**Survey drone that takes off and lands vertically**

**Who needs it**
- Survey firms and sensor houses that fit their own cameras and scanners. They map forests, quarries and power lines where there is no runway, and want an aeroplane's endurance from a small clearing.

**In the air**
- Payload 5 kg, carried for 3 hours
- Electric, 44.4 V nominal, drawing 950 W in cruise
- Take-off mass at most 25 kg with payload, the limit of the customers' permits
- Survey speed at most 30 m/s with full payload, so that pictures stay sharp
- Gust loads of 3 g

**On the ground**
- Span up to 3.6 m, length up to 2.2 m
- Travels in a van: no piece longer than 1.9 m
- Two people ready it in 10 minutes without tools
- Stands in grass 120 mm high; survives touchdown at 1.5 m/s
- Light rain, air up to 35 °C

**What it must take**
- A mapping camera 127 mm wide, 96 mm long and 130 mm high, looking straight down
- 12 V, 2 A and a shutter pulse for the payload

**Making and money**
- 150 a year
- Factory cost at most €15,000 without payload; tooling at most €80,000 in all
- The maker is a small plastics and sheet-metal shop. It has no laminating room and few skilled hours for hand fitting.

**Design reasoning**

## Energy first, then an awkward mass

Three hours at 950 W take 2,850 Wh. Four packs of 6 cells and 36 Ah, in two strings, give 44.4 V × 72 Ah = 3,197 Wh and weigh 9.7 kg. Two minutes of hover at 5.7 kW take 190 Wh, so about 5% is left over.

The permit leaves 20 kg for the aircraft without payload. Packs, drives and avionics take about 13.7 kg. An airframe for the remaining 6.3 kg would need carbon laminate, which we can't make. My sum of the pieces is 22.6 kg, and harness, paint and glue bring it to about 24.1 kg. I therefore size everything for 29.1 kg, or 285 N, and report the excess.

## Rotors to rise, a wing to travel

A plain multicopter would empty these packs in 3,197 / 5,700 h, or 34 minutes. Tilting rotors would save the separate cruise motor, but would put a moving joint under each rotor's full lift. I choose four fixed lift rotors on two booms and a pusher at the tail.

The rotors hang under their booms. The boom then lies in the slower inflow, not in the wake. Front and rear rotors stand about 1,090 mm apart, clear of the wing. The payload tray's centre is 7 mm from the middle of the rotors, so 5 kg centred on the tray moves the balance by only about 1 mm. Over the window, where a camera stands, it is about 5 mm.

Wing area is 0.81 m². At a lift coefficient of 1.2 it stalls at √(2 × 285 / (1.225 × 0.81 × 1.2)) = 22 m/s, so I set cruise at 26 m/s. A span of 2.5 m with the same area would be handier, but would raise induced drag by 64%. I keep 3.2 m.

## What each motor must turn

**Lift rotors.** Each carries 71 N on a 23-inch propeller. Ideal power is 740 W. At a figure of merit of 0.65 that becomes 1,140 W, or 2.2 N m at 5,000 rpm. The bought motors give 2.6 N m continuously and 4.1 N m at peak, on two ball bearings, so peak thrust is about 133 N.

**Pusher.** At 26 m/s and a lift-to-drag ratio near 14, drag is about 20.4 N. With a propeller efficiency of 0.7 that takes 760 W. A pitch of 330 mm needs about 6,000 rpm at this speed, so the torque is 1.2 N m. The motor is rated at 2.2 N m.

**Control surfaces.** The aileron is the largest, 560 mm long with 40 mm behind its hinge. At 30 m/s and a hinge coefficient of 0.3 it needs 551 × 0.0224 × 0.04 × 0.3 = 0.15 N m. The servo gives 0.4 N m, through a link of about 1:1.

## A wing without laminate

Formed polycarbonate is about thirty times less stiff than aluminium. It would need 9 mm to match a 0.3 mm aluminium skin. The skins are therefore pressed from 0.3 mm 5052, and foam of 40 kg/m³, poured in afterwards, keeps them from buckling. Nylon ribs carry the joints.

A carbon tube of 25 × 21 mm joins the wings. At 3 g each half lifts 428 N, about 0.54 m outside the joint. That is 231 N m on a section modulus of 770 mm³: 300 MPa, against some 600 MPa in compression for a tube of mostly lengthwise fibres, which the order must name. Its 28 mm sleeve continues into the wing as a spar.

## Booms from one mould

Each boom shell is alike fore and aft, so a single half serves all four sides and saves tooling. A spine inside the shell carries the bending: a 3 mm phenolic web has 8 × 3 mm carbon strips on its edges. Peak thrust 515 mm ahead of the front stud gives 68 N m. Over 23 mm between the strips that is about 120 MPa. Two more strips stiffen the flanks.

The lift controllers sit in the pods. Each sheds about 2% of 1,420 W, or 28 W, into a finned extrusion in the rotor's inflow. I estimate a rise of 50 K.

## A fuselage that opens and comes apart

From pitot tube to spinner the fuselage is 1,978 mm long and would not fit the van, so the tail section comes off. A 40 mm carbon tube slides into a sleeve, a pin stops it turning, and two hook latches hold it. The wings use the same latches. Wings and tail stand 1 mm off their faces on sponge, so that the hooks drop in with room to spare. Booms hang on two thumb nuts each, and a knurled screw catches each tailplane.

The bodies are vacuum-formed from 1.2 mm polycarbonate. Injection moulds for shells over a metre long would break the tooling budget. Laser-cut plywood frames locate each other by tabs, which saves fitting hours. The sculpted ribs, ledges and fairings are sintered in nylon: at 150 a year they need no moulds. All five control surfaces are sawn from one hollow section.

## Standing in grass

One leaf of 7075 runs from foot to foot, 6 mm thick, 48 mm wide in the belly and 21 mm at the feet. It rocks between rubber pads, so its middle bends too. Two stiff legs would pass the shock to the fuselage. Touchdown at 1.5 m/s brings 33 J. With its feet sliding freely, the leaf yields at about 42 J. If the rotors stop early, the weight adds up to 10 J as the leaf sags. A carbon strut holds up the tail.

## Wires that part with the joints

All five motors at peak draw 4 × 87 + 85 = 433 A, within the power module's 500 A. Each pack gives 217 A of that, or 6 C, which its supplier must still confirm. Each wing joint passes 174 A through poles rated at 180 A. Plugs in the joints mate as the pieces are pushed together, and wing wires run in conduits through the foam. The payload has its own 12 V converter and fuse, so a short there leaves the radio alive.

## Building and mending it

The frame is built first and the shells close round it. Each wing is closed, foamed, then wired. Servos come out from under four-screw covers. A lift motor comes off with its plate by four screws, and after two more its controller slides off its plug. Packs leave through the front hatch. The payload comes down with its belly pan on six screws, which need a key.

## Check against the brief

- **Payload 5 kg:** carried, but not within the permit's mass.
- **Take-off mass 25 kg:** missed, at about 29.1 kg. Within 25 kg only 0.9 kg of payload remains. This is the price of an airframe without laminate. To carry 5 kg it must lose 4.1 kg: the whole airframe, frames and fairings too, must be redrawn for bought-in carbon laminate, with none over the satellite receiver or beside the antenna, which it would screen. Whether that saves enough, at what price and with which moulds, is still open.
- **3 hours at 950 W:** to be tested. It needs a lift-to-drag ratio near 14 and leaves almost no reserve. The autopilot counts the charge and turns home in time to begin its landing with 250 Wh, or 8%. One minute of hover takes 95 Wh of that; the other 155 Wh are the reserve against falling from hover, and last about 98 seconds more. Take-off and three hours, the way home included, leave 3,197 − 95 − 2,850 = 252 Wh, so new packs lose no minutes to this limit, but worn ones will. Whether packs at 8% still give 5.7 kW is to be tested on the bench; each further percent held back would cost two minutes.
- **44.4 V:** met, 2 × 22.2 V in series.
- **Survey speed 30 m/s:** 26 m/s by calculation, to be flown. It is only 1.2 times the stall speed, a thin margin in gusts. The autopilot therefore starts the lift rotors by itself below 24 m/s, and banks by 20° at most, where the stall rises to 22.6 m/s. Should the pusher fail, drag takes off 20.4 / 29.1 = 0.7 m/s each second. That leaves two seconds, and I estimate that the rotors reach hover speed in half a second. A sharp gust can be quicker, so the 24 m/s are to be tested at a safe height. Each ten seconds of lift cost 16 Wh, or one minute of cruise.
- **3 g:** the joiner holds by calculation, at about half its strength; the whole wing is to be proof-loaded.
- **Span and length:** met, 3,200 of 3,600 mm and 1,994 of 2,200 mm. The front lift blades, parked along the booms, reach 16 mm ahead of the pitot tube.
- **Longest piece 1.9 m:** met. A boom with its blades lying along it is 1,674 mm, a wing 1,477 mm.
- **10 minutes without tools:** no field joint needs a tool, though changing the payload does, so it must travel fitted or its pan needs hand-turned screws; the time is to be tested.
- **Grass 120 mm:** the lift blades' tips pass about 156 mm above the floor before the leaf sags; to be measured under load. The pusher's blades would reach down to 22 mm, so its controller must park them level for take-off and landing.
- **Touchdown 1.5 m/s:** 33 J against about 42 J, but only if the rotors bear the weight until it stands; otherwise the leaf must be wider. The stiff rear strut takes a quarter of the weight and is still to be calculated. Then both are to be drop-tested.
- **Light rain:** hatches are sealed and both bays drained, but the tail's cooling slots and the pods' mouths are open; to be tested.
- **35 °C:** controllers would reach about 85 °C in long hover; to be tested.
- **Camera:** its size is met, with 150 mm of headroom, 123 mm between frame and wing sleeve and a tray 152 mm wide. It looks down through 50 mm of clear window, against which the lens's field of view must be checked.
- **Payload supply:** met, 12 V and 2 A with a shutter pulse.
- **Cost and tooling:** not costed; pieces and moulds must be priced against €15,000 and €80,000 before release. The shared boom mould, the common control section and the sintered small parts serve both.
- **The maker's shop:** not met yet. Eight glass tapes behind the shells' seams are laid in epoxy; they must become strips of formed sheet. The hours of fitting are still to be counted.

The model that follows doesn't have the formed seam strips yet, which hold up any release, nor the lighter airframe, which holds up release with more than 0.9 kg aboard. The tests of hover at 8% charge, of the rotors' own start, of the wing and of touchdown hold up any release.

design.py (build123d, millimetres) builds the pieces and their assembly, and ends with product, the parts list, where each made piece names the folder of its shop programs. Part 1 of 5:

FILE: design.py
"""VTOL fixed-wing survey drone: four hanging lift rotors on two booms, an inverted-Y tail and a pusher.
x runs toward the left wing tip, y from the nose to the tail, z up. Skins and frames are drawn on the airframe's datums."""
import math
from bisect import bisect
from collections import namedtuple
from functools import cache
from itertools import accumulate

from build123d import *


# ---- Skins and plates
WALL = 1.2  # fuselage, hatches, tail cone and booms
SKIN, NOSE_STRIP = 0.3, 0.4  # wings, tailplanes and fin; the strips inside their leading edges
FOAM = 40  # kg/m3 of their cores, which keep the skins from buckling
NOSE_LAP, TRAIL_STRIP = 9, (14, 2)  # a strip backs each leading edge so far; the wing's trailing strip starts and ends so far from its edge
BOND = 0.15  # glue line
SEAM = 0.7  # gap round a hatch
BUTT = BOND / 2  # a skin stops so far short of a butt joint
FORMER, TRAY, WEB = 3, 3, 2
UPRIGHT = Plane.YZ.location  # for plates drawn in (y, z)
TAB, TAB_X = 20, 36  # tabs that set the trays in the formers

# ---- Fuselage lines: y, half width, belly, crown, height of the widest line, fullness above and below
FUSELAGE = ((6, 9, 223, 241, 232, 2, 2), (40, 34, 208, 279, 231, 2, 2.2), (100, 65, 190, 319, 229, 2.1, 2.3),
            (200, 100, 172, 358, 230, 2.2, 2.4), (320, 123, 166, 385, 235, 2.3, 2.5), (450, 130, 168, 398, 243, 2.3, 2.5),
            (600, 127, 176, 399, 251, 2.3, 2.5), (760, 117, 186, 392, 261, 2.3, 2.5), (920, 99, 199, 381, 273, 2.3, 2.5),
            (1070, 77, 216, 367, 286, 2.2, 2.3), (1220, 58, 236, 353, 295, 2.1, 2.1), (1400, 44, 254, 342, 298, 2, 2),
            (1600, 37, 264, 338, 301, 2, 2), (1765, 34, 268, 336, 302, 2, 2))
NOSE_Y, NOSE_Z, SPLIT_Y, TAIL_Y, THRUST_Z = 6, 232, 1222, 1765, 302
# Wings and tail are pressed home across a gap, against sponge gaskets, so that their hooks drop in with room to spare; the gaskets then draw the hooks tight
JOINT_GAP, GASKET, GASKET_SEAT = 1, 5, 2.5
TAIL_GASKET, ROOT_GASKET = (54, 42), (52, 24, 9)  # round the spigot; round the socket, with its corners
FORE_END, CONE_START = SPLIT_Y + 0.2 - JOINT_GAP, SPLIT_Y + 0.2
PITOT_TIP, NOSE_BUSH = -112, (4.1, 8, 17, 11, 10)  # diameters of bore, tip, rim and spigot; length of cone and of spigot
CABIN_HATCH = ((52, 345), (130, 264), (483, 340), (522, 431))  # side view: front edge, sill, rear edge
DECK_HATCH = ((842, 420), (850, 352), (1108, 326), (1134, 400))
HATCH_CORNER, LIP = 16, (-22, 9)  # a longeron lies so far under and over its sill
LEDGE, SEAL = (-8, 9), (2, 7)  # across a hatch's edge, from outside in: the ledge under it, and its sponge seal
LEDGE_THICK, GROOVE, SEAL_THICK = 2.4, 1.25, 2
HATCH_RIM, HATCH_RIBS = ((10.5, 12.3), 5), range(864, 1097, 58)  # the deck hatch's frame: across its edge, and depth; places of its ribs
LONGERON = {CABIN_HATCH: (14, 346), DECK_HATCH: (14, 244)}  # along the sill; arches carry the ledge on over the crown
STRIP = (20, 0.6)  # behind the shells' seams
FORE_STRIPS = {"nose": (114, 373), "battery": (446, 611), "deck": (822, 1149), "crown": (524, 817)}
CONE_STRIPS = {"upper tail": (1236, 1579), "rear crown": (1635, 1745), "front belly": (1236, 1391), "lower tail": (1467, 1745)}
STRIP_Y, CROWN_STRIPS = FORE_STRIPS | CONE_STRIPS, ("crown", "upper tail", "rear crown")
HATCH_SCREW = (59, 483)  # x, y
HATCH_PIVOT, HATCH_SWING = (0, 84, 310), 10  # the cabin hatch tips so far on its front edge before its tongue draws out
BUTTON, BUTTON_WIDTH, BUTTON_ENDS, BUTTON_X, BUTTON_Y = 3, 12, (-14, 27), 7, (829, 1137)  # the heel bears on the shell behind the screw
SHOULDER, SHOULDER_HEAD, BUTTON_PLAY, RING_SINK = (4, 5), (8, 2), 0.05, 6.8  # a shoulder screw holds each button down; an O-ring in a countersink brakes it
FORMER_Y = {"nose": 110, "gear": 374, "leg": 442, "wing": 612, "deck": 818, "rear": 1150}
FLOOR_Z, BAY_Z, PAYLOAD_Z, DECK_Z = 213, 223, 207, 270  # upper faces; nose tray and battery floor lie level
CHEEK_X, CHEEK_Z = 80, (288, 342)
PACK_CHEEK_X, PACK_CHEEK_Z, FELT = 93, (258, 308), (160, 15, 1.5)  # the packs slide in between felt strips
DUCT_X, DUCT_Z = 106, (224, 268)  # cable ways beside the packs
PORT_Y, PORT_LENGTH, PORT_Z, PORT_CORNER = 716, 188, 216, 10.5  # the belly pan, which comes off with the payload on it
WINDOW_D, WINDOW_Y, WINDOW_Z, PAYLOAD_TRAY = 56, 680, 192, (152, 180)  # a camera stands ahead of the wing's sleeve, with 150 of headroom
PORT_X, PORT_RIBS, PORT_SEAT_Z = 88, (640, 722, 792), 212.5
PORT_SCREWS = [(x, y) for x in (-PORT_X, PORT_X) for y in PORT_RIBS]
ANTENNA_AT, SMA = (680, 259), 6.35  # y, z on the left side; the jack's thread is 1/4-36
DRAIN_X, DRAIN_Y = 6, {"nose": 330, "deck": 828}  # at the lowest places of cabin and avionics bay
VENT_Y, VENT_PITCH, VENT_Z, VENT_WIDTH = 1596, 11, (303, 326), 4
SPIGOT_D, SOCKET_D, SPIGOT_Y, SPIGOT_Z = 40, 43, (1148, 1300), 304  # tail joint: a carbon tube that slides in a sleeve
KEY_Z, TAIL_PLUG_Z = 338, 266

# ---- Wing, tailplane and fin, each in its own frame: X along the span, Y aft, servo on the -Z side
Panel = namedtuple("Panel", "span lead trail thick camber flap link")  # flap: where the control surface starts; link: its horn
WING = Panel((140, 1440), (577, 752), (925, 925), 0.12, 0.022, 880, 896)
TAILPLANE = Panel((54, 412), (1509, 1643), (1748, 1791), 0.10, 0, 64, 136)
FIN = Panel((346, 540), (1486, 1635), (1708, 1762), 0.11, 0, 356, 394)
INCIDENCE, WING_Z, DROOP, TAIL_Z = 1.5, 304, 25, 292
WING_AT = Pos(0, WING.trail[0], WING_Z) * Rot(-INCIDENCE, 0, 0) * Pos(0, -WING.trail[0], 0)
TAILPLANE_AT = Pos(0, 0, TAIL_Z) * Rot(0, DROOP, 0)
FIN_AT = Rot(0, -90, 0)
EDGE = 0.8  # half the thickness of a trailing edge
# Tips: X, rise, lean, leading edge, trailing edge, thickness over chord
WING_TIP = ((1440, 0, 0, 752, 925, 0.12), (1470, 1, 4, 763, 927, 0.115), (1500, 4, 10, 788, 935, 0.105), (1528, 10, 16, 826, 951, 0.095),
            (1554, 18, 21, 876, 976, 0.088), (1577, 28, 26, 934, 1007, 0.083), (1593, 36, 29, 987, 1033, 0.085), (1600, 40, 30, 1020, 1044, 0.1))
TAILPLANE_TIP = ((412, 0, 0, 1643, 1791, 0.10), (436, 0, 0, 1655, 1794, 0.097), (458, 0, 0, 1673, 1797, 0.092), (477, 0, 0, 1700, 1799, 0.085),
                 (491, 0, 0, 1736, 1801, 0.08), (498, 0, 0, 1776, 1802, 0.1))
FIN_TIP = ((540, 0, 0, 1635, 1762, 0.11), (552, 0, 0, 1647, 1765, 0.105), (563, 0, 0, 1663, 1768, 0.097), (573, 0, 0, 1687, 1771, 0.088),
           (580, 0, 0, 1716, 1773, 0.08), (583, 0, 0, 1750, 1774, 0.1))
# Root fairings: X, leading edge, trailing edge, swell
WING_FLARE = ((WING.span[0] - JOINT_GAP, 577, 925, 0), (131, 574, 925, 0.5), (122, 569, 926, 2), (113, 564, 928, 5), (104, 566, 929, 9), (94, 574, 929, 13), (84, 584, 927, 17))
TAIL_FLARE = ((53.7, 1509, 1748, 0), (44, 1505, 1747, 0.4), (34, 1500, 1746, 1.5), (24, 1496, 1745, 3.5), (14, 1494, 1744, 6))
FIN_FLARE = ((345.8, 1486, 1708, 0), (342, 1482, 1708, 0.5), (338, 1477, 1708, 1.5), (334, 1473, 1708, 3), (329, 1470, 1708, 5))
FENCE_Y, FENCE = (674, 682, 806, 823), (2, 10)  # a low fence on each root fairing, between the latches: feet and shoulders; thickness and height
JOINER_D, SLEEVE_D, JOINER_AT, JOINER_REACH, SLEEVE_REACH = 25, 28, (752, 6.5), 503, 720  # the sleeve goes on as a spar
SLIDE = 0.1  # play of a ground tube in its sleeve
ROOT_PIN, ROOT_PLUG = (608, 2), (795, 7)  # y, z
WING_LATCH_Y, TAIL_LATCH_Z = (655, 842), 301
BOOM_X, STUD_Y, BOOM_PLUG, BOOM_RIB = 500, (677, 850), (492, 800, -8), (483, 510)
HARDPOINT_D, HARDPOINT_FOOT, HARDPOINT_Z = 12, (16, 6), ((-15.5, 21.5), (-7, 16))
# Conduits stay in the foam, and lead from the room behind the root's plug to that behind the boom's socket, and on to the servo
CONDUIT, CONDUIT_AT, CONDUIT_X, CONDUIT_SEAT = (20, 0.4), (795, 8.5), (166, 481), 5
SERVO_CONDUIT, SERVO_WAY, LEAD_DUCT, SLACK_X = (6, 0.5), (502, 797, 13), 5, -60  # the last: end of the room for a servo lead's slack
# Each panel is foamed tip down, by a lance through the holes in its ribs, the outer bay first; the air leaves by the vents. (y, z, diameter)
WING_POUR, TAIL_POUR, FIN_POUR = ((712, 5, 16), (650, 2, 4), (885, 3.2, 4)), ((1587, 0, 12), (1532, 0, 4), (1688, 0, 4)), ((1545, 0, 10), (1654, 0, 3))
SERVO_RIB_Y, TAIL_RIB = 830, 44  # front end of the one, chord of the other
TAIL_TUBE_D, TAIL_TUBE_WALL, TAIL_TUBE_Y, TAIL_TUBE_X, TAIL_RIB_X, CATCH_X = 12, 1.5, 1618, (8, 246), 240, 47
TAIL_PIN_Y, TAIL_PLUG_Y = 1556, 1660
TENON_Y, TENON_Z, TENON = (1584, 1630), 320, 8  # the fin's foot in the tail hub

# ---- Control surfaces and their servos, about the hinge line
FLAP_CHORD, FLAP_NOSE, FLAP_WALL, FLAP_GAP, HINGE_D = 40, 5.4, 1, 0.8, 3
LUG_R, LUG_TAB, NOTCH = 3.5, 4, (3, 4)  # hinge lugs; width of their notches, and how far these reach behind the hinge
HINGE_SPAR_Y = -8
FLAP_WEDGE = math.degrees(math.asin((FLAP_NOSE - EDGE) / FLAP_CHORD))
LINK, ARM = 56, 15  # servo shaft to hinge; radius of servo arm and horn
SERVO = ((-36, -4), (-79, -49), (-5, 5))
COVER = ((-42, 14), (-89, -39), (-6, -5))
COVER_SCREWS = [(x, y) for x in (-37, 9) for y in (-84, -44)]
SERVO_SCREWS, SERVO_LUG_Z = [(-20, -83.5), (-20, -44.5)], (-0.75, 0.75)
LEAD_Y, LEAD_PLUG = -64, (8, 3.5, 4, 5)  # a lead's plug: width, height, length in its socket and out of it
HORN_SHEET, HORN_TONGUE, EYE_X = 2.5, 26, 1  # EYE_X: the face of servo arm and horn that the pushrod lies on
PILOT = 1.7  # for 2.2 tapping screws

# ---- Booms, each about its middle: the pods lean with the rotors
HALF_BOOM = ((170, 18.5, 12, 48, 30, 2.4, 2.4), (300, 18.5, 8, 41, 24.5, 2.4, 2.4), (410, 19.5, 1, 31, 16, 2.4, 2.4), (455, 26, -8, 28, 10, 2.3, 2.5),
             (500, 40, -20, 26, 2, 2.2, 2.8), (545, 46, -25, 25, -1, 2.2, 3), (585, 42, -23, 23, -1, 2.2, 2.8), (616, 32, -18, 17, -1, 2.1, 2.4),
             (633, 19, -11, 10, -1, 2, 2.1), (640, 7, -5, 3, -1, 2, 2))
BOOM = (*((-r[0], *r[1:]) for r in HALF_BOOM[::-1]), (0, 18.5, 13, 50, 31.5, 2.4, 2.4), *HALF_BOOM)
BOOM_PITCH, BOOM_CANT = 1.3, 5
BOOM_AT = Pos(496, 708, 246) * Rot(BOOM_PITCH, 0, 0) * Rot(0, BOOM_CANT, 0)
SADDLE = ((-175, 18.5, 12, 48, 30, 2.4, 2.4), (-140, 18.5, 12, 51, 30.5, 2.7, 2.4), (-110, 18.5, 13, 57, 31, 3.6, 2.4), (-80, 18.5, 13, 66, 31.5, 4.4, 2.4),
          (0, 18.5, 13, 68, 31.5, 4.6, 2.4), (175, 18.5, 12, 64, 30, 4.4, 2.4))
SADDLE_Y, SADDLE_Z = 165, 34
ROTOR_Y, POD_FRAME_Z = 545, 2
POD_MOUTH = ((459, -3.5), (496, -16), (600, -16))  # side view: it opens round the motor, and ahead of it round the heat sink
HALF_KEEL = ((0, 14.7, 41), (140, 14.1, 41), (200, 12.9, 41.9), (250, 11.3, 41.9), (300, 9.7, 39.2), (360, 7.6, 33.9), (410, 5.6, 29.4), (450, 4, 26.4))
HALF_FLANK = ((0, 17, 31), (100, 16.9, 30.8), (170, 17, 30), (240, 17.2, 27.6), (300, 16.9, 24.4), (360, 16.4, 20.6), (405, 17, 17.3), (450, 17, 13.8))
KEEL, CAP, SIDE_CAP, KEEL_PIN_Z, CLEVIS = 3, (8, 3), (6, 2), 28, 16
KEEL_SLOT, KEEL_SLOT_Y = (30, 9), (210, 260, 310, 360)  # a supply wire crosses in the last
PLATE, PLATE_SCREWS, POD_FRAME_Y = 3, [(x, y) for x in (-24, 24) for y in (-34, 34)], (402, 608)
# A lift controller lies ahead of its motor and clear of the hot plate, on a finned sink in the rotor's inflow. It slides onto a plug that is bonded in the pod
ESC, ESC_SCREW, ESC_LUG, ESC_Y, ESC_Z, ESC_SLIDE = (33, 72, 17), 40, 5, 501, 4.8, 12
HEAT_SINK_Y, HEAT_SINK_BASE, FINS, FIN_GAP = (-45, 2), 1.5, (5, 1.2, 20, 3.5), 6.6  # fins: number a side, root thickness, height, pitch; the screw lies in the gap between both banks
BRIDGE, BRIDGE_X = (55, 9, 2), 23.5  # under the controller's rear lug
SUPPLY_PLUG, MOTOR_PLUG, ESC_PLUG_Z = (21, 9, 6, 12), (24, 9, 6, 10), 11
COOLER_Y, COOLER_Z, PUSHER_ESC_X = (1652, 1744), 294, 6

# ---- Motors and propellers: +Z is the way of the thrust, z = 0 the motor's base
MOTOR_D, MOTOR_PCD, LIFT_STACK, PUSHER_STACK = 72, 30, 20, 38
HUB_D, HUB, HUB_PCD = 30, 10, 20  # propeller standard: 4 mm bore and screws 20 apart
LIFT_PITCH, PUSHER_PITCH, PARKED = 178, 330, 92  # 7 and 13 inch; the lift blades stop along the booms
# Blades of 23 and 22 inch: radius, chord, lead
LIFT_BLADE = ((10, 22, 11), (30, 27, 12), (55, 42, 15), (85, 52, 17), (135, 48, 16), (185, 40, 14), (240, 30, 12), (278, 22, 9), (292, 14, 5))
PUSHER_BLADE = ((10, 22, 11), (30, 23, 11), (55, 29, 10), (85, 36, 10), (130, 37, 10), (180, 32, 10), (230, 25, 9), (265, 18, 7), (280, 11, 4))
FIREWALL, FIREWALL_SCREW_Y, VENT_PCD, VENT = 3, 1752, 44, (23, 11)  # the motor's plug passes any of the four vents

# ---- Landing gear
LEG_Y, LEG_Z, LEG_THICK, LEG_RAKE = 409, 184, 6, 4
LEG_RUN = ((65, 30, 48), (3, 28, 92), (11, 19, 410))  # from the middle: flat, then bend angle and inner radius
LEG_WIDTH = ((0, 48), (66, 48), (100, 40), (140, 32), (309, 20))  # along the leaf: it narrows as the moment falls, and rakes from the third place; wide in the belly
LEG_SEAT_X, LEG_BLOCK, LEG_PAD, LEG_PAD_FITTED, LEG_EAR = 58, (16, 6), 3, 2.5, 3  # it rocks between rubber pads, and ears keep it from sliding
LEG_SLOT, LEG_SLOT_Z, LEG_SCREW_Y, LEG_SCREW_Z = 64, 192, 27.4, 175  # the leaf rises in its slot as it bends
SOLE, TOE, SHOE_DEPTH = 2, 11, 9
STRUT_D, STRUT_RAKE, STRUT_AT, STRUT_FOOT = 12, 37.5, (1437, 241), 9
STRUT_BASE_Y, STRUT_BASE_Z, STRUT_PLATE_Z = (1398, 1460), 259.5, (246, 249)
STRUT_SCREWS = [(x, y) for x in (-9, 9) for y in (1404, 1455)]

# ---- Flush hook latch: X from keeper to lever, the seam at X = 0, the face at Z = 0
LATCH_LENGTH, KEEPER_LENGTH, LATCH_WIDTH, TROUGH, LATCH_DEPTH, FLANGE = 54, 23, 34, 21, 9.5, 2.5
LEVER_WIDTH, LEVER_END, HOOK, PIVOT, LATCH_FLOOR, SPRING_X, SPRING_SEAT = 15, 50, (-17, -11), (22, -4.6), -8, 34, 0.6
LATCH_SCREW_X, LATCH_SCREW_Y = (-12, 32), 14
LATCH_OPEN = math.degrees(math.asin((PIVOT[1] - LATCH_FLOOR) / math.hypot(LEVER_END - PIVOT[0], -FLANGE - PIVOT[1])) + math.atan2(-FLANGE - PIVOT[1], LEVER_END - PIVOT[0]))
LATCH_SPRING = {"wire": 0.6, "outer": 6, "active_coils": 3, "free_length": 9, "fitted_length": -FLANGE - LATCH_FLOOR + 2 * SPRING_SEAT}

# ---- Equipment
PACK, PACK_X, PACK_LEAD_X, STRAP = (90, 210, 70), 45.25, 17, (20, 1.5)
PACK_FRONT = FORMER_Y["wing"] - PACK[1] - 3.4  # the straps draw the packs back against two foam pads
PLUG, PLUG_DEPTH, PLUG_NOSE, SOCKET_DEPTH = (38, 14), 8, 8.8, 12  # mixed power and signal connector of the field joints; its contacts are crimped on, and click in from behind
SERVO_PLUG = (10, 5)
MODULE, MODULE_Y, MODULE_SCREWS = (96, 64, 44), 212, [(x, y) for x in (-53, 53) for y in (-26, 26)]
BATTERY_PLUG, MODULE_PLUGS = (40, 17, 12, 24), [(x, z) for z in (12, 32) for x in (23, -23)]
BOARD, BOARD_Y, SPACER = (70, 125, 1.6), 985, 10
BOARD_SCREWS = [(x, y) for x in (-31, 31) for y in (-58, 58)]
BOARD_PORTS = {"battery": (-14, -55), "sensor": (10, -57), "autopilot A": (29, -40), "autopilot B": (29, -20), "radio": (29, 0), "payload": (29, 16),
               "left wing": (29, 38), "right wing": (-29, 38), "tail": (0, 57), "signals": (-29, 2)}
PILOT_Y, GNSS_Y, RADIO_AT, AIRSPEED_Y = 872, 1078, (62, 945), 150
SWITCH_Y, SWITCH_Z, SWITCH_SEAT = 940, 252, WALL + 0.17  # low on the right side


# ================================================================ shapes that many pieces share
def slab(x, y, z, r=0, about=Axis.Z):
    """A box between limits; r rounds the edges that run along about."""
    box = Solid.make_box(x[1] - x[0], y[1] - y[0], z[1] - z[0], Plane((x[0], y[0], z[0])))
    return box.fillet(r, box.edges().filter_by(about)) if r else box


def peg(d, a, b):
    a, b = Vector(a), Vector(b)
    return Solid.make_cylinder(d / 2, (b - a).length, Plane(a, z_dir=b - a))


def around(middle, size):
    return middle - size / 2, middle + size / 2


def four(circle, first=0):
    return [(circle / 2 * math.cos(a), circle / 2 * math.sin(a)) for a in map(math.radians, range(first, 360, 90))]


def spot(place, x=0, y=0, z=0):
    return (place * Pos(x, y, z)).position


def way(place, x=0, y=0, z=0):
    return spot(place, x, y, z) - place.position


def other(v):
    """The same point or direction on the right-hand side."""
    v = Vector(v)
    return Vector(-v.X, v.Y, v.Z)


def twin(place, plane="x"):
    """The place on the right-hand side of a piece that is symmetric in its own x, y or z, or mirrored in x."""
    x, z = other(way(place, x=1)), other(way(place, z=1))
    return Location(Plane(other(place.position), -x if plane == "x" else x, -z if plane == "z" else z))


def both(places, plane="x"):
    places = places if isinstance(places, list) else [places]
    return places + [twin(p, plane) for p in places]


def mirrored(left):
    with BuildPart() as right:
        add(left)
        mirror(about=Plane.YZ, mode=Mode.REPLACE)
    return right.part


def trim(limit):
    add(limit, mode=Mode.INTERSECT)


def cut(*tools):
    for tool in tools:
        add(tool, mode=Mode.SUBTRACT)


# ---- faired bodies along Y
@cache
def fair(rows):
    """Natural cubic splines through a table of lines: the knots, and the row at any place between them."""
    knots = [0, *accumulate(math.dist(a[:2], b[:2]) for a, b in zip(rows, rows[1:]))]
    steps, count, bends = [b - a for a, b in zip(knots, knots[1:])], len(rows), []
    for column in zip(*rows):
        lead, rest, m = [0] * count, [0] * count, [0] * count
        for i in range(1, count - 1):
            pivot = 2 * (steps[i - 1] + steps[i]) - steps[i - 1] * lead[i - 1]
            kink = (column[i + 1] - column[i]) / steps[i] - (column[i] - column[i - 1]) / steps[i - 1]
            lead[i], rest[i] = steps[i] / pivot, (6 * kink - steps[i - 1] * rest[i - 1]) / pivot
        for i in range(count - 2, 0, -1):
            m[i] = rest[i] - lead[i] * m[i + 1]
        bends.append(m)

    @cache
    def row(s):
        i = min(max(bisect(knots, s) - 1, 0), count - 2)
        b = (s - knots[i]) / steps[i]
        a = 1 - b
        return [a * p + b * q + ((a ** 3 - a) * m[i] + (b ** 3 - b) * m[i + 1]) * steps[i] ** 2 / 6 for p, q, m in zip(rows[i], rows[i + 1], bends)]
    return knots, row


def solve(rising, target, low, high):
    for _ in range(26):
        middle = (low + high) / 2
        low, high = (middle, high) if rising(middle) < target else (low, middle)
    return (low + high) / 2


@cache
def station(rows, y):
    knots, row = fair(rows)
    return solve(lambda s: row(s)[0], y, -8, knots[-1] + 8)


def surface(rows, s, t):
    y, half, belly, crown, widest, above, below = fair(rows)[1](s)
    c, u = math.cos(t), math.sin(t)
    n, high = (above, crown - widest) if u > 0 else (below, widest - belly)
    r = (abs(c) ** n + abs(u) ** n) ** (-1 / n)
    return half * r * c, y, widest + high * r * u


def skin_point(rows, y, t, inset=0):
    """The point at y that lies inset under the skin, at angle t above the widest line; and the outward normal."""
    s = station(rows, y)
    for _ in range(4 if inset else 1):
        p = surface(rows, s, t)
        a = [(q - o) / 0.01 for q, o in zip(surface(rows, s + 0.01, t), p)]
        b = [q - o for q, o in zip(surface(rows, s, t + 0.001), surface(rows, s, t - 0.001))]
        n = (a[1] * b[2] - a[2] * b[1], a[2] * b[0] - a[0] * b[2], a[0] * b[1] - a[1] * b[0])
        n = [v / math.hypot(*n) for v in n]
        s += (y - p[1] + inset * n[1]) / a[1]
    return (p[0] - inset * n[0], y, p[2] - inset * n[2]), n


def side_at(rows, y, z, inset=0):
    return skin_point(rows, y, solve(lambda t: skin_point(rows, y, t, inset)[0][2], z, -math.pi / 2, math.pi / 2), inset)


def top_at(rows, x, y, inset=0, side=1):
    """As side_at, over x on the crown (side 1) or under it on the belly (side -1)."""
    return skin_point(rows, y, side * solve(lambda t: -skin_point(rows, y, side * t, inset)[0][0], -x, 0, math.pi / 2), inset)


def on_skin(point, x_dir=(0, 1, 0)):
    at, normal = map(Vector, point)
    return Location(Plane(at, Vector(x_dir) - normal * normal.dot(Vector(x_dir)), normal))


def ring_points(rows, y, inset):
    """Forty points at even steps round the section, from its right-hand side."""
    turns = [math.pi * (k / 120 - 0.5) for k in range(121)]
    fine = [surface(rows, station(rows, y), t) for t in turns]
    run = [0, *accumulate(map(math.dist, fine, fine[1:]))]
    spots = [(min(bisect(run, s := run[-1] * k / 20), 120) - 1, s) for k in range(21)]
    half = [skin_point(rows, y, turns[i] + math.pi / 120 * (s - run[i]) / (run[i + 1] - run[i]), inset)[0] for i, s in spots]
    points = half + [(-x, y, z) for x, _, z in half[-2:0:-1]]
    return points[30:] + points[:30]


def ring(points):
    return Wire([Edge.make_spline([Vector(p) for p in points], periodic=True, parameters=list(range(len(points) + 1)))])


@cache
def hull(rows, y0, y1, inset=0):
    """The solid inside the skin, less inset, from y0 to y1."""
    knots, row = fair(rows)
    first, last = station(rows, y0), station(rows, y1)
    marks = [first, *(k for k in knots if first + 9 < k < last - 9), last]
    parts = [max(3, math.ceil((b - a) / 60)) for a, b in zip(marks, marks[1:])]
    places = [row(a + (b - a) * k / n)[0] for a, b, n in zip(marks, marks[1:], parts) for k in range(n)]
    return Solid.make_loft([ring(ring_points(rows, y, inset)) for y in (y0, *places[1:], y1)])


LINING = WALL + BOND
LEFT = slab((BUTT, 400), (-900, 2000), (-200, 700))


def from_side(sketch, x=(-400, 400)):
    """A side view, drawn in (y, z), carried across the aircraft."""
    return [Solid.extrude(Plane.YZ.offset(x[0]) * face, (x[1] - x[0], 0, 0)) for face in sketch.faces()]


def window(y, z, r):
    """A rounded rectangle between limits, in the open sketch."""
    with Locations((sum(y) / 2, sum(z) / 2)):
        RectangleRounded(y[1] - y[0], z[1] - z[0], r)


# ---- aerofoils
def edges_at(panel, x):
    f = (x - panel.span[0]) / (panel.span[1] - panel.span[0])
    return [a + f * (b - a) for a, b in (panel.lead, panel.trail)]


def foil_point(lead, trail, thick, camber, v, inset=0):
    """(y, z) on a NACA four-figure section; v runs from -1 at the lower trailing edge, round the nose, to 1."""
    def plain(v):
        u, chord = v * v, trail - lead
        half = 5 * thick * chord * (0.2969 * abs(v) - 0.126 * u - 0.3516 * u ** 2 + 0.2843 * u ** 3 - 0.1036 * u ** 4) + EDGE * u
        return lead + chord * u, 4 * camber * chord * u * (1 - u) + math.copysign(half, v)
    (y, z), a, b = plain(v), plain(v - 1e-5), plain(v + 1e-5)
    step = math.dist(a, b)
    return y + inset * (b[1] - a[1]) / step, z - inset * (b[0] - a[0]) / step


def foil_edge(x, section, side, inset=0, end=1):
    at = lambda k: Vector(x, *foil_point(*section, side * end * k / 20, inset))
    ways = [Vector(0, 0, side * (at(0.01) - at(0)).length * 100), (at(20.01) - at(20)) * 100]
    return Edge.make_spline([Vector(x, at(0).Y, 0), *map(at, range(1, 21))], ways, parameters=list(range(21)), scale=False)


def foil(x, section, inset=0, end=1):
    upper, lower = (foil_edge(x, section, side, inset, end) for side in (1, -1))
    return Wire([upper, Edge.make_line(upper @ 1, lower @ 1), lower])


def section_at(panel, x):
    return *edges_at(panel, x), panel.thick, panel.camber


def height(panel, x, y, side, inset=0):
    section = section_at(panel, x)
    return foil_point(*section, side * solve(lambda v: foil_point(*section, side * v, inset)[0], y, 0, 1), inset)[1]


@cache
def room(panel, x0, x1, inset=SKIN + BOND, end=0.975):
    """The space between a panel's skins."""
    return Solid.make_loft([foil(x, section_at(panel, x), inset, end) for x in (x0, x1)], ruled=True)


def flare(panel, stations, inset=0, end=1):
    return Solid.make_loft([foil(x, (lead, trail, panel.thick, panel.camber), inset - swell, end) for x, lead, trail, swell in stations])


def sweep_of(panel):
    return math.degrees(math.atan2(panel.trail[1] - panel.trail[0], panel.span[1] - panel.span[0]))


def hinge_y(panel, x, ahead=0):
    return edges_at(panel, x)[1] - (FLAP_CHORD + ahead) / math.cos(math.radians(sweep_of(panel)))


@cache
def hinge_at(panel, x):
    """On the hinge line at x: X along it, Y aft."""
    middle = (panel.flap + panel.span[1]) / 2
    z = sum(height(panel, middle, hinge_y(panel, middle), side) for side in (1, -1)) / 2
    return Pos(x, hinge_y(panel, x), z) * Rot(0, 0, sweep_of(panel))


def flap_at(panel, x):
    """As hinge_at, with Y through the trailing edge."""
    return hinge_at(panel, x) * Rot(-math.degrees(math.asin(hinge_at(panel, x).position.Z / FLAP_CHORD)), 0, 0)


@cache
def servo_at(panel):
    """As hinge_at, tipped so that the servo cover lies flush."""
    hinge = hinge_at(panel, panel.link)
    middle = spot(hinge, sum(COVER[0]) / 2, sum(COVER[1]) / 2)
    drop = middle.Z - height(panel, middle.X, middle.Y, -1) + COVER[2][0]
    return hinge * Rot(math.degrees(math.atan2(drop, -sum(COVER[1]) / 2)), 0, 0)


def arm_at(panel):
    return Pos(spot(servo_at(panel), y=-LINK) - servo_at(panel).position) * flap_at(panel, panel.link)


def pushrod_at(panel):
    return Pos(way(flap_at(panel, panel.link), 2.5, 0, -ARM)) * servo_at(panel)


def hinge_run(panel):
    """Length of the hinge line beside the control surface."""
    return (panel.span[1] - panel.flap) / math.cos(math.radians(sweep_of(panel)))


def nose_at(panel):
    """On the leading edge at the root: X along it."""
    return Pos(panel.span[0], panel.lead[0], 0) * Rot(0, 0, math.degrees(math.atan2(panel.lead[1] - panel.lead[0], panel.span[1] - panel.span[0])))


# ---- latches and connectors, as their hosts see them
def wing_latch_at(y):
    x, reach = WING.span[0], LATCH_WIDTH / 2
    fore, aft = (height(WING, x, y + d, 1) for d in (-reach, reach))
    return Pos(x, y, height(WING, x, y, 1)) * Rot(math.degrees(math.atan2(aft - fore, 2 * reach)), 0, 0)


TAIL_LATCH_AT = on_skin(side_at(FUSELAGE, SPLIT_Y, TAIL_LATCH_Z))
ROOT_PLUG_AT = Pos(WING.span[0] - 0.15, *ROOT_PLUG) * Rot(0, 90, 0) * Rot(0, 0, 90)
BOOM_PLUG_AT = Pos(*BOOM_PLUG) * Rot(180, 0, 0) * Rot(0, 0, 90)
TAIL_PLUG_AT = Pos(0, SPLIT_Y, TAIL_PLUG_Z) * Rot(-90, 0, 0)
SERVO_PLUG_AT = Pos(TAILPLANE.span[0] - 0.15, TAIL_PLUG_Y, 0) * Rot(0, 90, 0) * Rot(0, 0, 90)
PAYLOAD_SOCKET_AT = Pos(0, FORMER_Y["deck"] - 6, BAY_Z + 6) * Rot(90, 0, 0)
# Sockets in the cases of a servo and of a controller: Z points out
LEAD_PLUG_AT = Pos(SERVO[0][0], LEAD_Y, 0) * Rot(0, -90, 0) * Rot(0, 0, 90)
SUPPLY_PLUG_AT = Pos(0, -ESC[1] / 2, ESC_PLUG_Z) * Rot(90, 0, 0)
MOTOR_PLUG_AT = Pos(0, ESC[1] / 2, ESC_PLUG_Z) * Rot(-90, 0, 0)
ESC_IN_POD, ESC_IN_CONE = Pos(0, ESC_Y, ESC_Z), Pos(PUSHER_ESC_X, sum(COOLER_Y) / 2, COOLER_Z)


def supply_collar(esc, wall):
    """Round the back of a controller's supply plug."""
    return plug_pocket(esc * SUPPLY_PLUG_AT, (SUPPLY_PLUG[3] - 6, SUPPLY_PLUG[3]), SUPPLY_PLUG, wall)


def latch_pad(at):
    return at * slab((1.5, LATCH_LENGTH - 0.5), around(0, LATCH_WIDTH - 1), (-7, -FLANGE))


def latch_pocket(at):
    return [at * slab((-1, LATCH_LENGTH + 0.3), around(0, LATCH_WIDTH + 0.6), (-FLANGE, 9)),
            at * slab((-1, LATCH_LENGTH + 0.3), around(0, TROUGH + 0.4), (-LATCH_DEPTH - 0.2, 0)),
            *(at * peg(PILOT, (LATCH_SCREW_X[1], y, 0), (LATCH_SCREW_X[1], y, -10)) for y in (-LATCH_SCREW_Y, LATCH_SCREW_Y))]


def keeper_pocket(at):
    return [at * slab((-KEEPER_LENGTH - 0.3, 2), around(0, LATCH_WIDTH + 0.6), (-2 * FLANGE, 20)),
            *(at * peg(PILOT, (LATCH_SCREW_X[0], y, 0), (LATCH_SCREW_X[0], y, -12.5)) for y in (-LATCH_SCREW_Y, LATCH_SCREW_Y))]


def plug_pocket(at, z, size=PLUG, wall=0.1):
    """The seat of a plug (z above 0) or socket (below); with a wall, the boss round it."""
    return at * slab(around(0, size[0] + 2 * wall), around(0, size[1] + 2 * wall), z)


def socket_at(at):
    """A field socket stands off from its plug by the joint's gap."""
    return at * Pos(0, 0, -JOINT_GAP)


def shouldered(at, depth):
    """A seat so deep, with a shoulder at each end for the plug or socket to stop on, and a way through for its wires."""
    side = math.copysign(1, depth)
    return [plug_pocket(at, sorted((-5 * side, depth))), plug_pocket(at, sorted((0, depth + 3 * side)), (PLUG[0] - 3, PLUG[1]))]


# ================================================================ fuselage
def sill_at(outline):
    """Frame of a hatch's sill: Y along it, Z out of the cabin."""
    (y0, z0), (y1, z1) = outline[1:3]
    return Pos(0, y0, z0) * Rot(math.degrees(math.atan2(z1 - z0, y1 - y0)), 0, 0)


def hatch_view(outline, gap=0):
    with BuildSketch() as view:
        Polygon(*outline, (outline[0][0], 450), align=None)
        fillet([v for v in view.vertices() if (round(v.X), round(v.Y)) in outline[1:3]], HATCH_CORNER)
        if gap:
            offset(amount=-gap, kind=Kind.INTERSECTION)
    return view.sketch


def fuselage_openings():
    """What is routed out of a fuselage shell, in the side view."""
    joiner, plug = spot(WING_AT, 0, *JOINER_AT), spot(WING_AT, 0, *ROOT_PLUG)
    with BuildSketch() as view:
        add(hatch_view(CABIN_HATCH))
        add(hatch_view(DECK_HATCH))
        with Locations((joiner.Y, joiner.Z)):
            Circle(SLEEVE_D / 2 + 0.4)
        window(around(plug.Y, 32), around(plug.Z, 18), 5)
        window(around(LEG_Y, LEG_SLOT), (130, LEG_SLOT_Z), PORT_CORNER)
        window(around(PORT_Y, PORT_LENGTH), (150, PORT_Z), PORT_CORNER)
        window((SPLIT_Y - KEEPER_LENGTH - 1.5, SPLIT_Y + 10), around(TAIL_LATCH_Z, LATCH_WIDTH + 3), 3.2)
    return view.sketch


def tail_openings():
    tube = spot(TAILPLANE_AT, 35, TAIL_TUBE_Y)
    with BuildSketch() as view:
        window((SPLIT_Y - 10, SPLIT_Y + LATCH_LENGTH + 1.5), around(TAIL_LATCH_Z, LATCH_WIDTH + 3), 3.2)
        window(STRUT_BASE_Y, (230, STRUT_BASE_Z), 3.2)
        window((TENON_Y[0] - 4, TENON_Y[1] + 4), (335.5, 360), 3.2)
        window(around(TAIL_TUBE_Y, TAIL_TUBE_D + 3), around(tube.Z + 1, TAIL_TUBE_D + 3), 5)
        window(around(TAIL_PLUG_Y, 10), around(tube.Z + 1.5, 8), 3.2)
        for k in range(4):
            window(around(VENT_Y + k * VENT_PITCH, VENT_WIDTH), VENT_Z, 1.9)
    return view.sketch


def half_shell(rows, y0, y1, closed=False):
    """Opens a left half shell in the running part."""
    past = -WALL if closed else 0.5
    add(hull(rows, y0, y1))
    cut(hull(rows, y0 - past, y1 + past, WALL))
    trim(LEFT)


BUTTON_AT = [on_skin(top_at(FUSELAGE, BUTTON_X, y), (0, d, 0)) for y, d in zip(BUTTON_Y, (1, -1))]
HATCH_SCREW_AT = on_skin(top_at(FUSELAGE, *HATCH_SCREW))
ANTENNA_BASE = on_skin(side_at(FUSELAGE, *ANTENNA_AT))
FIREWALL_SCREW_AT = [on_skin(skin_point(FUSELAGE, FIREWALL_SCREW_Y, math.radians(a))) for a in (45, -45)]
# Holes drilled square to a skin: place and diameter
DRAINS = {name: (on_skin(top_at(FUSELAGE, DRAIN_X, y, side=-1)), 3.4) for name, y in DRAIN_Y.items()}
SHELL_HOLES = [*((at, SHOULDER[0] + 0.2) for at in BUTTON_AT), (ANTENNA_BASE, 6.5), *DRAINS.values()]
SWITCH_AT = twin(on_skin(side_at(FUSELAGE, SWITCH_Y, SWITCH_Z)), "y")
SWITCH_HOLE = [(SWITCH_AT, 7.2)]
CONE_HOLES = [(at, 3.4) for at in FIREWALL_SCREW_AT]
# The key reaches the screws of the pusher's controller through the cone's two drains
KEY_HOLES = [(on_skin(top_at(FUSELAGE, PUSHER_ESC_X, y, side=-1)), 6.5) for y in around(sum(COOLER_Y) / 2, 2 * ESC_SCREW)]


def drill(holes):
    cut(*(at * peg(d, (0, 0, 3), (0, 0, -4)) for at, d in holes))


@cache
def plain_shell():
    with BuildPart() as shell:
        half_shell(FUSELAGE, NOSE_Y + BUTT, FORE_END)
        cut(from_side(fuselage_openings()))
    return shell.part


def make_left_shell():
    with BuildPart() as shell:
        add(plain_shell())
        drill(SHELL_HOLES)
    return shell.part


def make_right_shell():
    with BuildPart() as shell:
        add(mirrored(plain_shell()))
        drill(SWITCH_HOLE)
    return shell.part


@cache
def plain_tail_shell():
    with BuildPart() as shell:
        half_shell(FUSELAGE, CONE_START, TAIL_Y - BUTT)
        cut(from_side(tail_openings()))
        drill(CONE_HOLES)
    return shell.part


def make_left_tail_shell():
    with BuildPart() as shell:
        add(plain_tail_shell())
        drill(KEY_HOLES)
    return shell.part


def make_right_tail_shell():
    return mirrored(plain_tail_shell())


def hatch_span(outline):
    return outline[0][0], outline[3][0] + 10


def hatch(outline, holes=()):
    """A hatch, standing on its sill."""
    (y0, y1), into = hatch_span(outline), sill_at(outline).inverse()
    with BuildPart() as cover:
        add(into * hull(FUSELAGE, y0, y1))
        cut(into * hull(FUSELAGE, y0 - 0.5, y1 + 0.5, WALL))
        trim(into * from_side(hatch_view(outline, SEAM))[0])
        drill([(into * at, 4.5) for at in holes])
    return cover.part


def make_cabin_hatch():
    return hatch(CABIN_HATCH, both(HATCH_SCREW_AT, "y"))


def make_deck_hatch():
    return hatch(DECK_HATCH)


def lining(y0, y1, thick, limit):
    """Opens, in the running part, a patch that lies against the inside of the fuselage."""
    add(hull(FUSELAGE, y0, y1, LINING))
    cut(hull(FUSELAGE, y0 - 1, y1 + 1, LINING + thick))
    trim(limit)


def insert_boss(at, d, length, y0, y1):
    """A boss under the skin, with the hole for a heat-set insert."""
    add((at * peg(2.4 * d, (0, 0, 0), (0, 0, -length - 4))) & hull(FUSELAGE, y0 - 2, y1 + 2, LINING + 0.3))
    cut(at * peg(d, (0, 0, 1), (0, 0, -length - 5)))


def edge_band(outline, across):
    """What lies between two lines that run round a hatch's edge."""
    outer, inner = (from_side(hatch_view(outline, gap))[0] for gap in across)
    return outer - inner


def seal_groove(outline, y0, y1):
    return edge_band(outline, (SEAL[0] - 0.2, SEAL[1] + 0.2)) - hull(FUSELAGE, y0 - 3, y1 + 3, LINING + GROOVE)


def arch(outline, y0, y1, patch=None):
    """Opens, in the running part, the ledge under a hatch's front or rear edge, from one longeron to the other."""
    start, end = LONGERON[outline]
    along = (-200, start - BOND) if y0 < outline[1][0] else (end + BOND, 600)
    limit = edge_band(outline, LEDGE) & (sill_at(outline) * slab((-200, 200), along, (-20, 200)))
    lining(y0, y1, LEDGE_THICK, limit + patch if patch else limit)
    cut(seal_groove(outline, y0, y1))


def make_hatch_seal(outline):
    y0, y1 = hatch_span(outline)
    with BuildPart() as seal:
        add(hull(FUSELAGE, y0, y1, LINING + GROOVE - SEAL_THICK))
        cut(hull(FUSELAGE, y0 - 1, y1 + 1, LINING + GROOVE))
        trim(edge_band(outline, SEAL))
    return seal.part


def make_nose_arch():
    """Stands back a little under the hatch, whose flanks sweep over it as it tips."""
    y0, y1 = 66, 152
    with BuildPart() as ledge:
        arch(CABIN_HATCH, y0, y1)
        cut(edge_band(CABIN_HATCH, (-0.5, LEDGE[1] + 1)) - hull(FUSELAGE, y0 - 3, y1 + 3, LINING + 0.4))
    return ledge.part


def make_hatch_tongue():
    """Steps down from the hatch and hooks under the nose arch; its back is relieved, so that the hatch can tip."""
    y0, y1, under = 85, 122, LEDGE_THICK + 0.25
    ledge = edge_band(CABIN_HATCH, (-12, LEDGE[1] + 2)) - hull(FUSELAGE, y0 - 12, y1 + 2, LINING + under)
    with BuildPart() as tongue:
        lining(y0, y1, under + 4, slab((-13, 13), (y0 - 5, y1 + 5), (280, 345)))
        cut(ledge, ledge.rotate(Axis(HATCH_PIVOT, (1, 0, 0)), -HATCH_SWING))
    return tongue.part


def make_hatch_sill():
    y0, y1 = 460, 523
    with BuildPart() as sill:
        arch(CABIN_HATCH, y0, y1, slab((-72, 72), (474, 520), (362, 410)) - slab((-46, 46), (y0, 497), (350, 420), 10))
        add((hull(FUSELAGE, 515, 521, LINING + 0.1) - hull(FUSELAGE, 514, 522, LINING + 17)) & slab((-71, 71), (514, 522), (364, 410)))
        for at in both(HATCH_SCREW_AT, "y"):
            insert_boss(at, 5, 6, y0, y1)
    return sill.part


def make_hatch_frame():
    """Bonded in the deck hatch: its ribs keep the flanks from spreading, and its rim carries the buttons' pressure on to the seal along the sills."""
    (y0, y1), (across, depth), into = hatch_span(DECK_HATCH), HATCH_RIM, sill_at(DECK_HATCH).inverse()
    with BuildPart() as frame:
        add(into * (edge_band(DECK_HATCH, across) - hull(FUSELAGE, y0 - 1, y1 + 1, LINING + depth)))
        for y in HATCH_RIBS:
            add(slab((-100, 100), around(spot(into, 0, y, 350).Y, 1.2), (across[0], 100)))
        trim(into * hull(FUSELAGE, y0, y1, LINING))
    return frame.part


INSERT_Z = BUTTON + BUTTON_PLAY - SHOULDER[1]  # a button's screw stops on its insert


def button_block(at, y0, y1, patch):
    with BuildPart() as block:
        arch(DECK_HATCH, y0, y1, slab((-22, 22), patch, (335, 410)))
        insert_boss(at, 4, 4, y0, y1)
        cut(at * peg(SHOULDER[0] + 0.2, (0, 0, 1), (0, 0, INSERT_Z)))
    return block.part


def make_front_button_block():
    return button_block(BUTTON_AT[0], 815, 872, (BUTTON_Y[0] - 7, BUTTON_Y[0] + 14))


def make_rear_button_block():
    return button_block(BUTTON_AT[1], 1086, 1152, (BUTTON_Y[1] - 14, BUTTON_Y[1] + 8))


def make_seam_tape(name):
    """Laid on the open left shell, at the crown or the belly, and cured against a waxed former; half of it stands out as a joggle, on which the right shell is bonded."""
    y0, y1 = STRIP_Y[name]
    with BuildPart() as tape:
        lining(y0, y1, STRIP[1], slab(around(0, STRIP[0]), (y0 - 5, y1 + 5), (THRUST_Z, 420) if name in CROWN_STRIPS else (150, TAIL_Z)))
        drill(KEY_HOLES if name == "lower tail" else [DRAINS[name]] if name in DRAINS else [])
    return tape.part


def tape_way(y0, y1, side):
    """What a frame leaves free at the crown (side 1) or the belly, to pass the joggle."""
    edge = min(side * top_at(FUSELAGE, STRIP[0] / 2, y, LINING + STRIP[1] + BOND, side)[0][2] for y in (y0, y1)) * side
    return slab((-60, 60), (y0 - 0.5, y1 + 0.5), sorted((edge, edge + 20 * side)))


def make_turn_button():
    with BuildPart() as button:
        with BuildSketch():
            with Locations((sum(BUTTON_ENDS) / 2, 0)):
                SlotOverall(BUTTON_ENDS[1] - BUTTON_ENDS[0], BUTTON_WIDTH)
        extrude(amount=BUTTON)
        with Locations((0, 0, BUTTON)):
            CounterSinkHole(SHOULDER[0] / 2 + 0.05, RING_SINK / 2, counter_sink_angle=90)
    return button.part


@cache
def longeron(outline):
    """On a hatch's sill: a lip that lies against shell and hatch, with a flange to stiffen the opening."""
    into, (y0, y1), (start, end) = sill_at(outline).inverse(), (outline[1][0] - 10, outline[2][0] + 14), LONGERON[outline]
    inside = lambda k, depth: into * hull(FUSELAGE, y0 - k, y1 + k, LINING + depth)
    with BuildPart() as strip:
        add(inside(0, 0) & slab((10, 200), (start, end), LIP))
        cut(*(inside(1, LEDGE_THICK) & slab((0, 200), (0, end + 1), z) for z in ((-8, LIP[1] + 5), (-29, -11))), inside(2, 13))
        cut(into * seal_groove(outline, y0, y1))
    return strip.part


def make_left_cabin_longeron():
    return longeron(CABIN_HATCH)


def make_right_cabin_longeron():
    return mirrored(make_left_cabin_longeron())


def make_left_deck_longeron():
    return longeron(DECK_HATCH)


def make_right_deck_longeron():
    return mirrored(make_left_deck_longeron())


# ---- formers and trays. A former is drawn in (x, z) and stands on its aft face.
def former_at(name):
    return Pos(0, FORMER_Y[name] + FORMER, 0) * Rot(90, 0, 0)


def former_outline(name):
    y = FORMER_Y[name]
    middle = (0, y, fair(FUSELAGE)[1](station(FUSELAGE, y))[4])
    fore, aft = (ring_points(FUSELAGE, y + d, LINING) for d in (0, FORMER))
    add(Face(ring([min(pair, key=lambda p: math.dist(p[::2], middle[::2]))[::2] for pair in zip(fore, aft)])))


def hole(x, y, r):
    """A rounded opening between limits, in the open sketch."""
    with Locations((sum(x) / 2, sum(y) / 2)):
        RectangleRounded(x[1] - x[0], y[1] - y[0], r, mode=Mode.SUBTRACT)


def tab_slots(top, places=(-TAB_X, TAB_X)):
    with Locations(*((x, top - TRAY / 2) for x in places)):
        Rectangle(TAB + 0.2, TRAY + 0.2, mode=Mode.SUBTRACT)


def cheek_slots(x, z):
    with Locations((-x, sum(z) / 2), (x, sum(z) / 2)):
        Rectangle(FORMER + 0.2, TAB + 0.2, mode=Mode.SUBTRACT)


def block_slots():
    with Locations(*((x, BLOCK_Z + LEG_BLOCK[1] / 2) for x in (-LEG_SEAT_X, LEG_SEAT_X))):
        Rectangle(LEG_BLOCK[0] + 0.2, LEG_BLOCK[1] + 0.2, mode=Mode.SUBTRACT)


def strap_slots(middle):
    with Locations((-PACK_X, middle), (PACK_X, middle)):
        Rectangle(STRAP[0] + 4, STRAP[1] + 1, mode=Mode.SUBTRACT)


def ducts():
    for x in (-DUCT_X, DUCT_X):
        hole(around(x, 14), DUCT_Z, 6)


def make_nose_former():
    with BuildPart() as former:
        with BuildSketch():
            former_outline("nose")
            hole((-100, 100), (256, 400), 1)
            hole((-46, 46), (FLOOR_Z + 8, 400), 18)
            tab_slots(FLOOR_Z, (-TAB, TAB))
        extrude(amount=FORMER)
    return former.part


BLOCK_Z = LEG_Z + LEG_THICK + LEG_PAD_FITTED  # underside of the leg blocks

FLOOR_TABS, BAY_TABS = (-TAB, TAB), (-2 * TAB_X, 2 * TAB_X)
PACK_WAY = 2 * PACK_CHEEK_X - FORMER + 0.2


def make_gear_former():
    """Under the nose tray; with the leg former it carries the two leg blocks."""
    with BuildPart() as former:
        with BuildSketch():
            former_outline("gear")
            hole((-200, 200), (FLOOR_Z - TRAY - BOND, 500), 1)
            hole((-34, 34), (180, 198), 8)
            block_slots()
        extrude(amount=FORMER)
    return former.part


def make_leg_former():
    """The packs lie across it, on the battery floor's front edge; their straps pass in its notches."""
    sill, seat = sill_at(CABIN_HATCH), FLOOR_Z - TRAY - BOND
    top = sill.position.Z + (FORMER_Y["leg"] - sill.position.Y) * way(sill, y=1).Z / way(sill, y=1).Y + LIP[0] - 1
    with BuildPart() as former:
        with BuildSketch():
            former_outline("leg")
            hole((-200, 200), (top, 500), 1)
            hole(around(0, PACK_WAY), (seat, 500), 0.5)
            cheek_slots(PACK_CHEEK_X, PACK_CHEEK_Z)
            ducts()
            strap_slots(FLOOR_Z - TRAY - STRAP[1] / 2)
            hole((-34, 34), (180, 198), 8)
            block_slots()
        extrude(amount=FORMER)
    return former.part


def make_wing_former():
    crown = tape_way(FORMER_Y["wing"], FORMER_Y["wing"] + FORMER, 1).bounding_box().min.Z
    with BuildPart() as former:
        with BuildSketch():
            former_outline("wing")
            hole((-24, 24), (230, 368), 18)
            hole((-60, 60), (crown, 450), 0.2)
            for side in (-1, 1):
                hole(sorted((side * 64, side * 84)), (238, 290), 9)
            ducts()
            cheek_slots(CHEEK_X, CHEEK_Z)
            cheek_slots(PACK_CHEEK_X, PACK_CHEEK_Z)
            strap_slots(FLOOR_Z + 2 * PACK[2] + STRAP[1] / 2)
            strap_slots(FLOOR_Z - TRAY - STRAP[1] / 2)
            tab_slots(FLOOR_Z, FLOOR_TABS)
            tab_slots(BAY_Z, BAY_TABS)
        extrude(amount=FORMER)
    return former.part


def make_deck_former():
    with BuildPart() as former:
        with BuildSketch():
            former_outline("deck")
            hole((-62, 62), (280, 368), 26)
            hole((-94, 94), (238, 260), 10)
            with Locations((0, PAYLOAD_SOCKET_AT.position.Z)):
                Rectangle(SERVO_PLUG[0] + 0.2, SERVO_PLUG[1] + 0.2, mode=Mode.SUBTRACT)
            for side in (-1, 1):
                hole(sorted((side * 84, side * 99)), (274, 300), 7)
            cheek_slots(CHEEK_X, CHEEK_Z)
            tab_slots(BAY_Z)
            tab_slots(DECK_Z)
        extrude(amount=FORMER)
    return former.part


def make_rear_former():
    with BuildPart() as former:
        with BuildSketch():
            former_outline("rear")
            with Locations((0, SPIGOT_Z)):
                Circle(SOCKET_D / 2 + 0.1, mode=Mode.SUBTRACT)
            hole((-30, 30), (242, 262), 9)
            tab_slots(DECK_Z)
        extrude(amount=FORMER)
    return former.part


def tray_outline(y0, y1, top, fore=(), aft=(), thick=TRAY):
    """A level tray that meets the skins; fore and aft are its tabs."""
    places = [y0 + (y1 - y0) * k / 6 for k in range(7)]
    rim = [(min(side_at(FUSELAGE, y, z, LINING)[0][0] for z in (top, top - thick)), y) for y in places]
    left, right = (Edge.make_spline([Vector(side * x, y) for x, y in rim]) for side in (1, -1))
    add(Face(Wire([left, Edge.make_line(left @ 1, right @ 1), right, Edge.make_line(right @ 0, left @ 0)])))
    for y, tabs in ((y0, fore), (y1, aft)):
        for x in tabs:
            with Locations((x, y)):
                Rectangle(TAB, 2 * FORMER)


def make_nose_tray():
    with BuildPart() as tray:
        with BuildSketch():
            tray_outline(FORMER_Y["nose"] + FORMER, FORMER_Y["leg"], FLOOR_Z, (-TAB, TAB))
            for side in (-1, 1):
                hole(sorted((side * 10, side * 88)), (262, FORMER_Y["gear"] - 12), 16)
            hole((-40, 40), around(MODULE_Y, 56), 14)
            hole((-20, 20), (FORMER_Y["gear"] + 14, FORMER_Y["leg"] - 14), 12)
            strap_slots(PACK_FRONT - STRAP[1] / 2)
            with Locations(*((x, MODULE_Y + y) for x, y in MODULE_SCREWS)):
                Circle(1.7, mode=Mode.SUBTRACT)
        extrude(amount=TRAY)
    return tray.part


def make_battery_floor():
    y0, y1 = FORMER_Y["leg"] + FORMER, FORMER_Y["wing"]
    with BuildPart() as tray:
        with BuildSketch():
            tray_outline(y0, y1, FLOOR_Z, aft=FLOOR_TABS)
            with Locations((0, y0)):
                Rectangle(PACK_WAY - 1.2, 2 * FORMER)
            for side in (-1, 1):
                hole(sorted((side * 16, side * 70)), around((y0 + y1) / 2, 110), 16)
        extrude(amount=TRAY)
    return tray.part


def cheek_outline(y0, y1, z):
    """Drawn in (y, z), with a tab for the former at each end."""
    with Locations(((y0 + y1) / 2, sum(z) / 2)):
        Rectangle(y1 - y0, z[1] - z[0])
        Rectangle(y1 - y0 + 2 * FORMER, TAB)


def make_pack_cheek():
    """Keeps both tiers of packs from the cable ways."""
    y0, y1 = FORMER_Y["leg"] + FORMER, FORMER_Y["wing"]
    with BuildPart() as cheek:
        with BuildSketch():
            cheek_outline(y0, y1, PACK_CHEEK_Z)
            for k in (1, 3):
                hole(around(y0 + k * (y1 - y0) / 4, 58), around(sum(PACK_CHEEK_Z) / 2, 18), 8)
        extrude(amount=FORMER / 2, both=True)
    return cheek.part


def make_pack_pad():
    with BuildPart() as pad:
        with BuildSketch():
            RectangleRounded(30, 120, 4)
        extrude(amount=5)
    return pad.part


def make_bay_frame():
    """Stiffens the belly's opening, and holds the pan's six nuts."""
    y0 = FORMER_Y["wing"] + FORMER
    with BuildPart() as frame:
        with BuildSketch():
            tray_outline(y0, FORMER_Y["deck"], BAY_Z, BAY_TABS, (-TAB_X, TAB_X))
            hole(around(0, PAYLOAD_TRAY[0] + 4), around(PORT_Y, PAYLOAD_TRAY[1] + 4), 8)
            strap_slots(y0 + STRAP[1] / 2)
            with Locations(*PORT_SCREWS):
                Circle(2.8, mode=Mode.SUBTRACT)
        extrude(amount=TRAY)
    return frame.part


def make_payload_tray():
    with BuildPart() as tray:
        with BuildSketch():
            with Locations((0, PORT_Y)):
                RectangleRounded(*PAYLOAD_TRAY, 16)
                with GridLocations(100, 40, 2, 4):  # for the push-in dampers of a camera mount
                    Circle(2.25, mode=Mode.SUBTRACT)
            with Locations((0, WINDOW_Y)):
                Circle(WINDOW_D / 2 + 6, mode=Mode.SUBTRACT)
            hole((-34, 34), (PORT_RIBS[1] + 14, PORT_RIBS[2] - 14), 14)
        extrude(amount=TRAY)
    return tray.part


def make_avionics_tray():
    with BuildPart() as tray:
        with BuildSketch():
            tray_outline(FORMER_Y["deck"] + FORMER, FORMER_Y["rear"], DECK_Z, (-TAB_X, TAB_X), (-TAB_X, TAB_X))
            hole((-22, 22), around(BOARD_Y, 96), 12)
            hole((-22, 22), (PILOT_Y + 28, PILOT_Y + 48), 8)
            for side in (-1, 1):
                hole(sorted((side * 13, side * 37)), (GNSS_Y - 6, GNSS_Y + 48), 10)
            with Locations(*((x, BOARD_Y + y) for x, y in BOARD_SCREWS)):
                Circle(1.7, mode=Mode.SUBTRACT)
        extrude(amount=TRAY)
    return tray.part


def make_joiner_cheek():
    """Drawn in (y, z); carries the joiner's sleeve between two formers."""
    y0, y1, joiner = FORMER_Y["wing"] + FORMER, FORMER_Y["deck"], spot(WING_AT, 0, *JOINER_AT)
    with BuildPart() as cheek:
        with BuildSketch():
            cheek_outline(y0, y1, CHEEK_Z)
            with Locations((joiner.Y, joiner.Z)):
                Circle(SLEEVE_D / 2 + 0.1, mode=Mode.SUBTRACT)
            for k in (0, 1):
                hole(around(y0 + 34 + 50 * k, 38), (CHEEK_Z[0] + 14, CHEEK_Z[1] - 14), 12)
        extrude(amount=FORMER / 2, both=True)
    return cheek.part


def belly_panel(middle, length, top, solid):
    """Opens, in the running part, the panel that closes an opening across the belly; what lies in the list solid isn't hollowed."""
    y0, y1 = around(middle, length)
    add(hull(FUSELAGE, y0 - 4, y1 + 4))
    trim(slab((-140, 140), (y0 + 0.4, y1 - 0.4), (130, top - 0.4), PORT_CORNER, Axis.X))
    cut(hull(FUSELAGE, y0 - 5, y1 + 5, WALL) - solid)


def make_camera_port():
    """The belly pan: three ribs carry the payload tray to six screws, whose nuts set the pan in its place."""
    seat, top, window_ = PAYLOAD_Z - TRAY, BAY_Z - TRAY, lambda d, z0, z1: peg(d, (0, WINDOW_Y, z0), (0, WINDOW_Y, z1))
    ribs = [slab((-PORT_X, PORT_X), around(y, 2.4), (150, PORT_Z - 1)) - slab(around(0, PAYLOAD_TRAY[0] + 0.6), around(y, 9), (seat, 300)) for y in PORT_RIBS]
    with BuildPart() as port:
        belly_panel(PORT_Y, PORT_LENGTH, PORT_Z, [*ribs, window_(WINDOW_D + 4, 150, WINDOW_Z), *(peg(12, (*at, 150), (*at, 300)) for at in PORT_SCREWS)])
        for at in PORT_SCREWS:
            add(peg(10, (*at, PORT_SEAT_Z + 1), (*at, top)))
            cut(peg(8.4, (*at, 150), (*at, PORT_SEAT_Z)), peg(4.5, (*at, 150), (*at, top)), peg(5.9, (*at, top - 3.5), (*at, top + 1)))
        cut(window_(WINDOW_D - 6, 150, 200), window_(WINDOW_D + 0.4, WINDOW_Z - 2, 200))
    return port.part


def make_nose_bush():
    with BuildPart() as bush:
        with BuildSketch(Plane.XZ):
            bore, tip, rim, spigot_ = (d / 2 for d in NOSE_BUSH[:4])
            end = NOSE_BUSH[4]
            Polygon((bore, -end), (tip, -end), (rim, -1), (rim, 0), (spigot_, 0), (spigot_, end - 0.5), (spigot_ - 0.5, end), (bore, end), align=None)
        revolve(axis=Axis.Z)
    return bush.part


def make_nose_block():
    """Fills the tip of the nose round the bush's spigot."""
    y0, y1 = NOSE_Y + 3, NOSE_Y + NOSE_BUSH[4] + 1
    with BuildPart() as block:
        add(hull(FUSELAGE, y0, y1, LINING))
        cut(peg(NOSE_BUSH[3] + 0.3, (0, y0 - 1, NOSE_Z), (0, y1 + 1, NOSE_Z)))
    return block.part
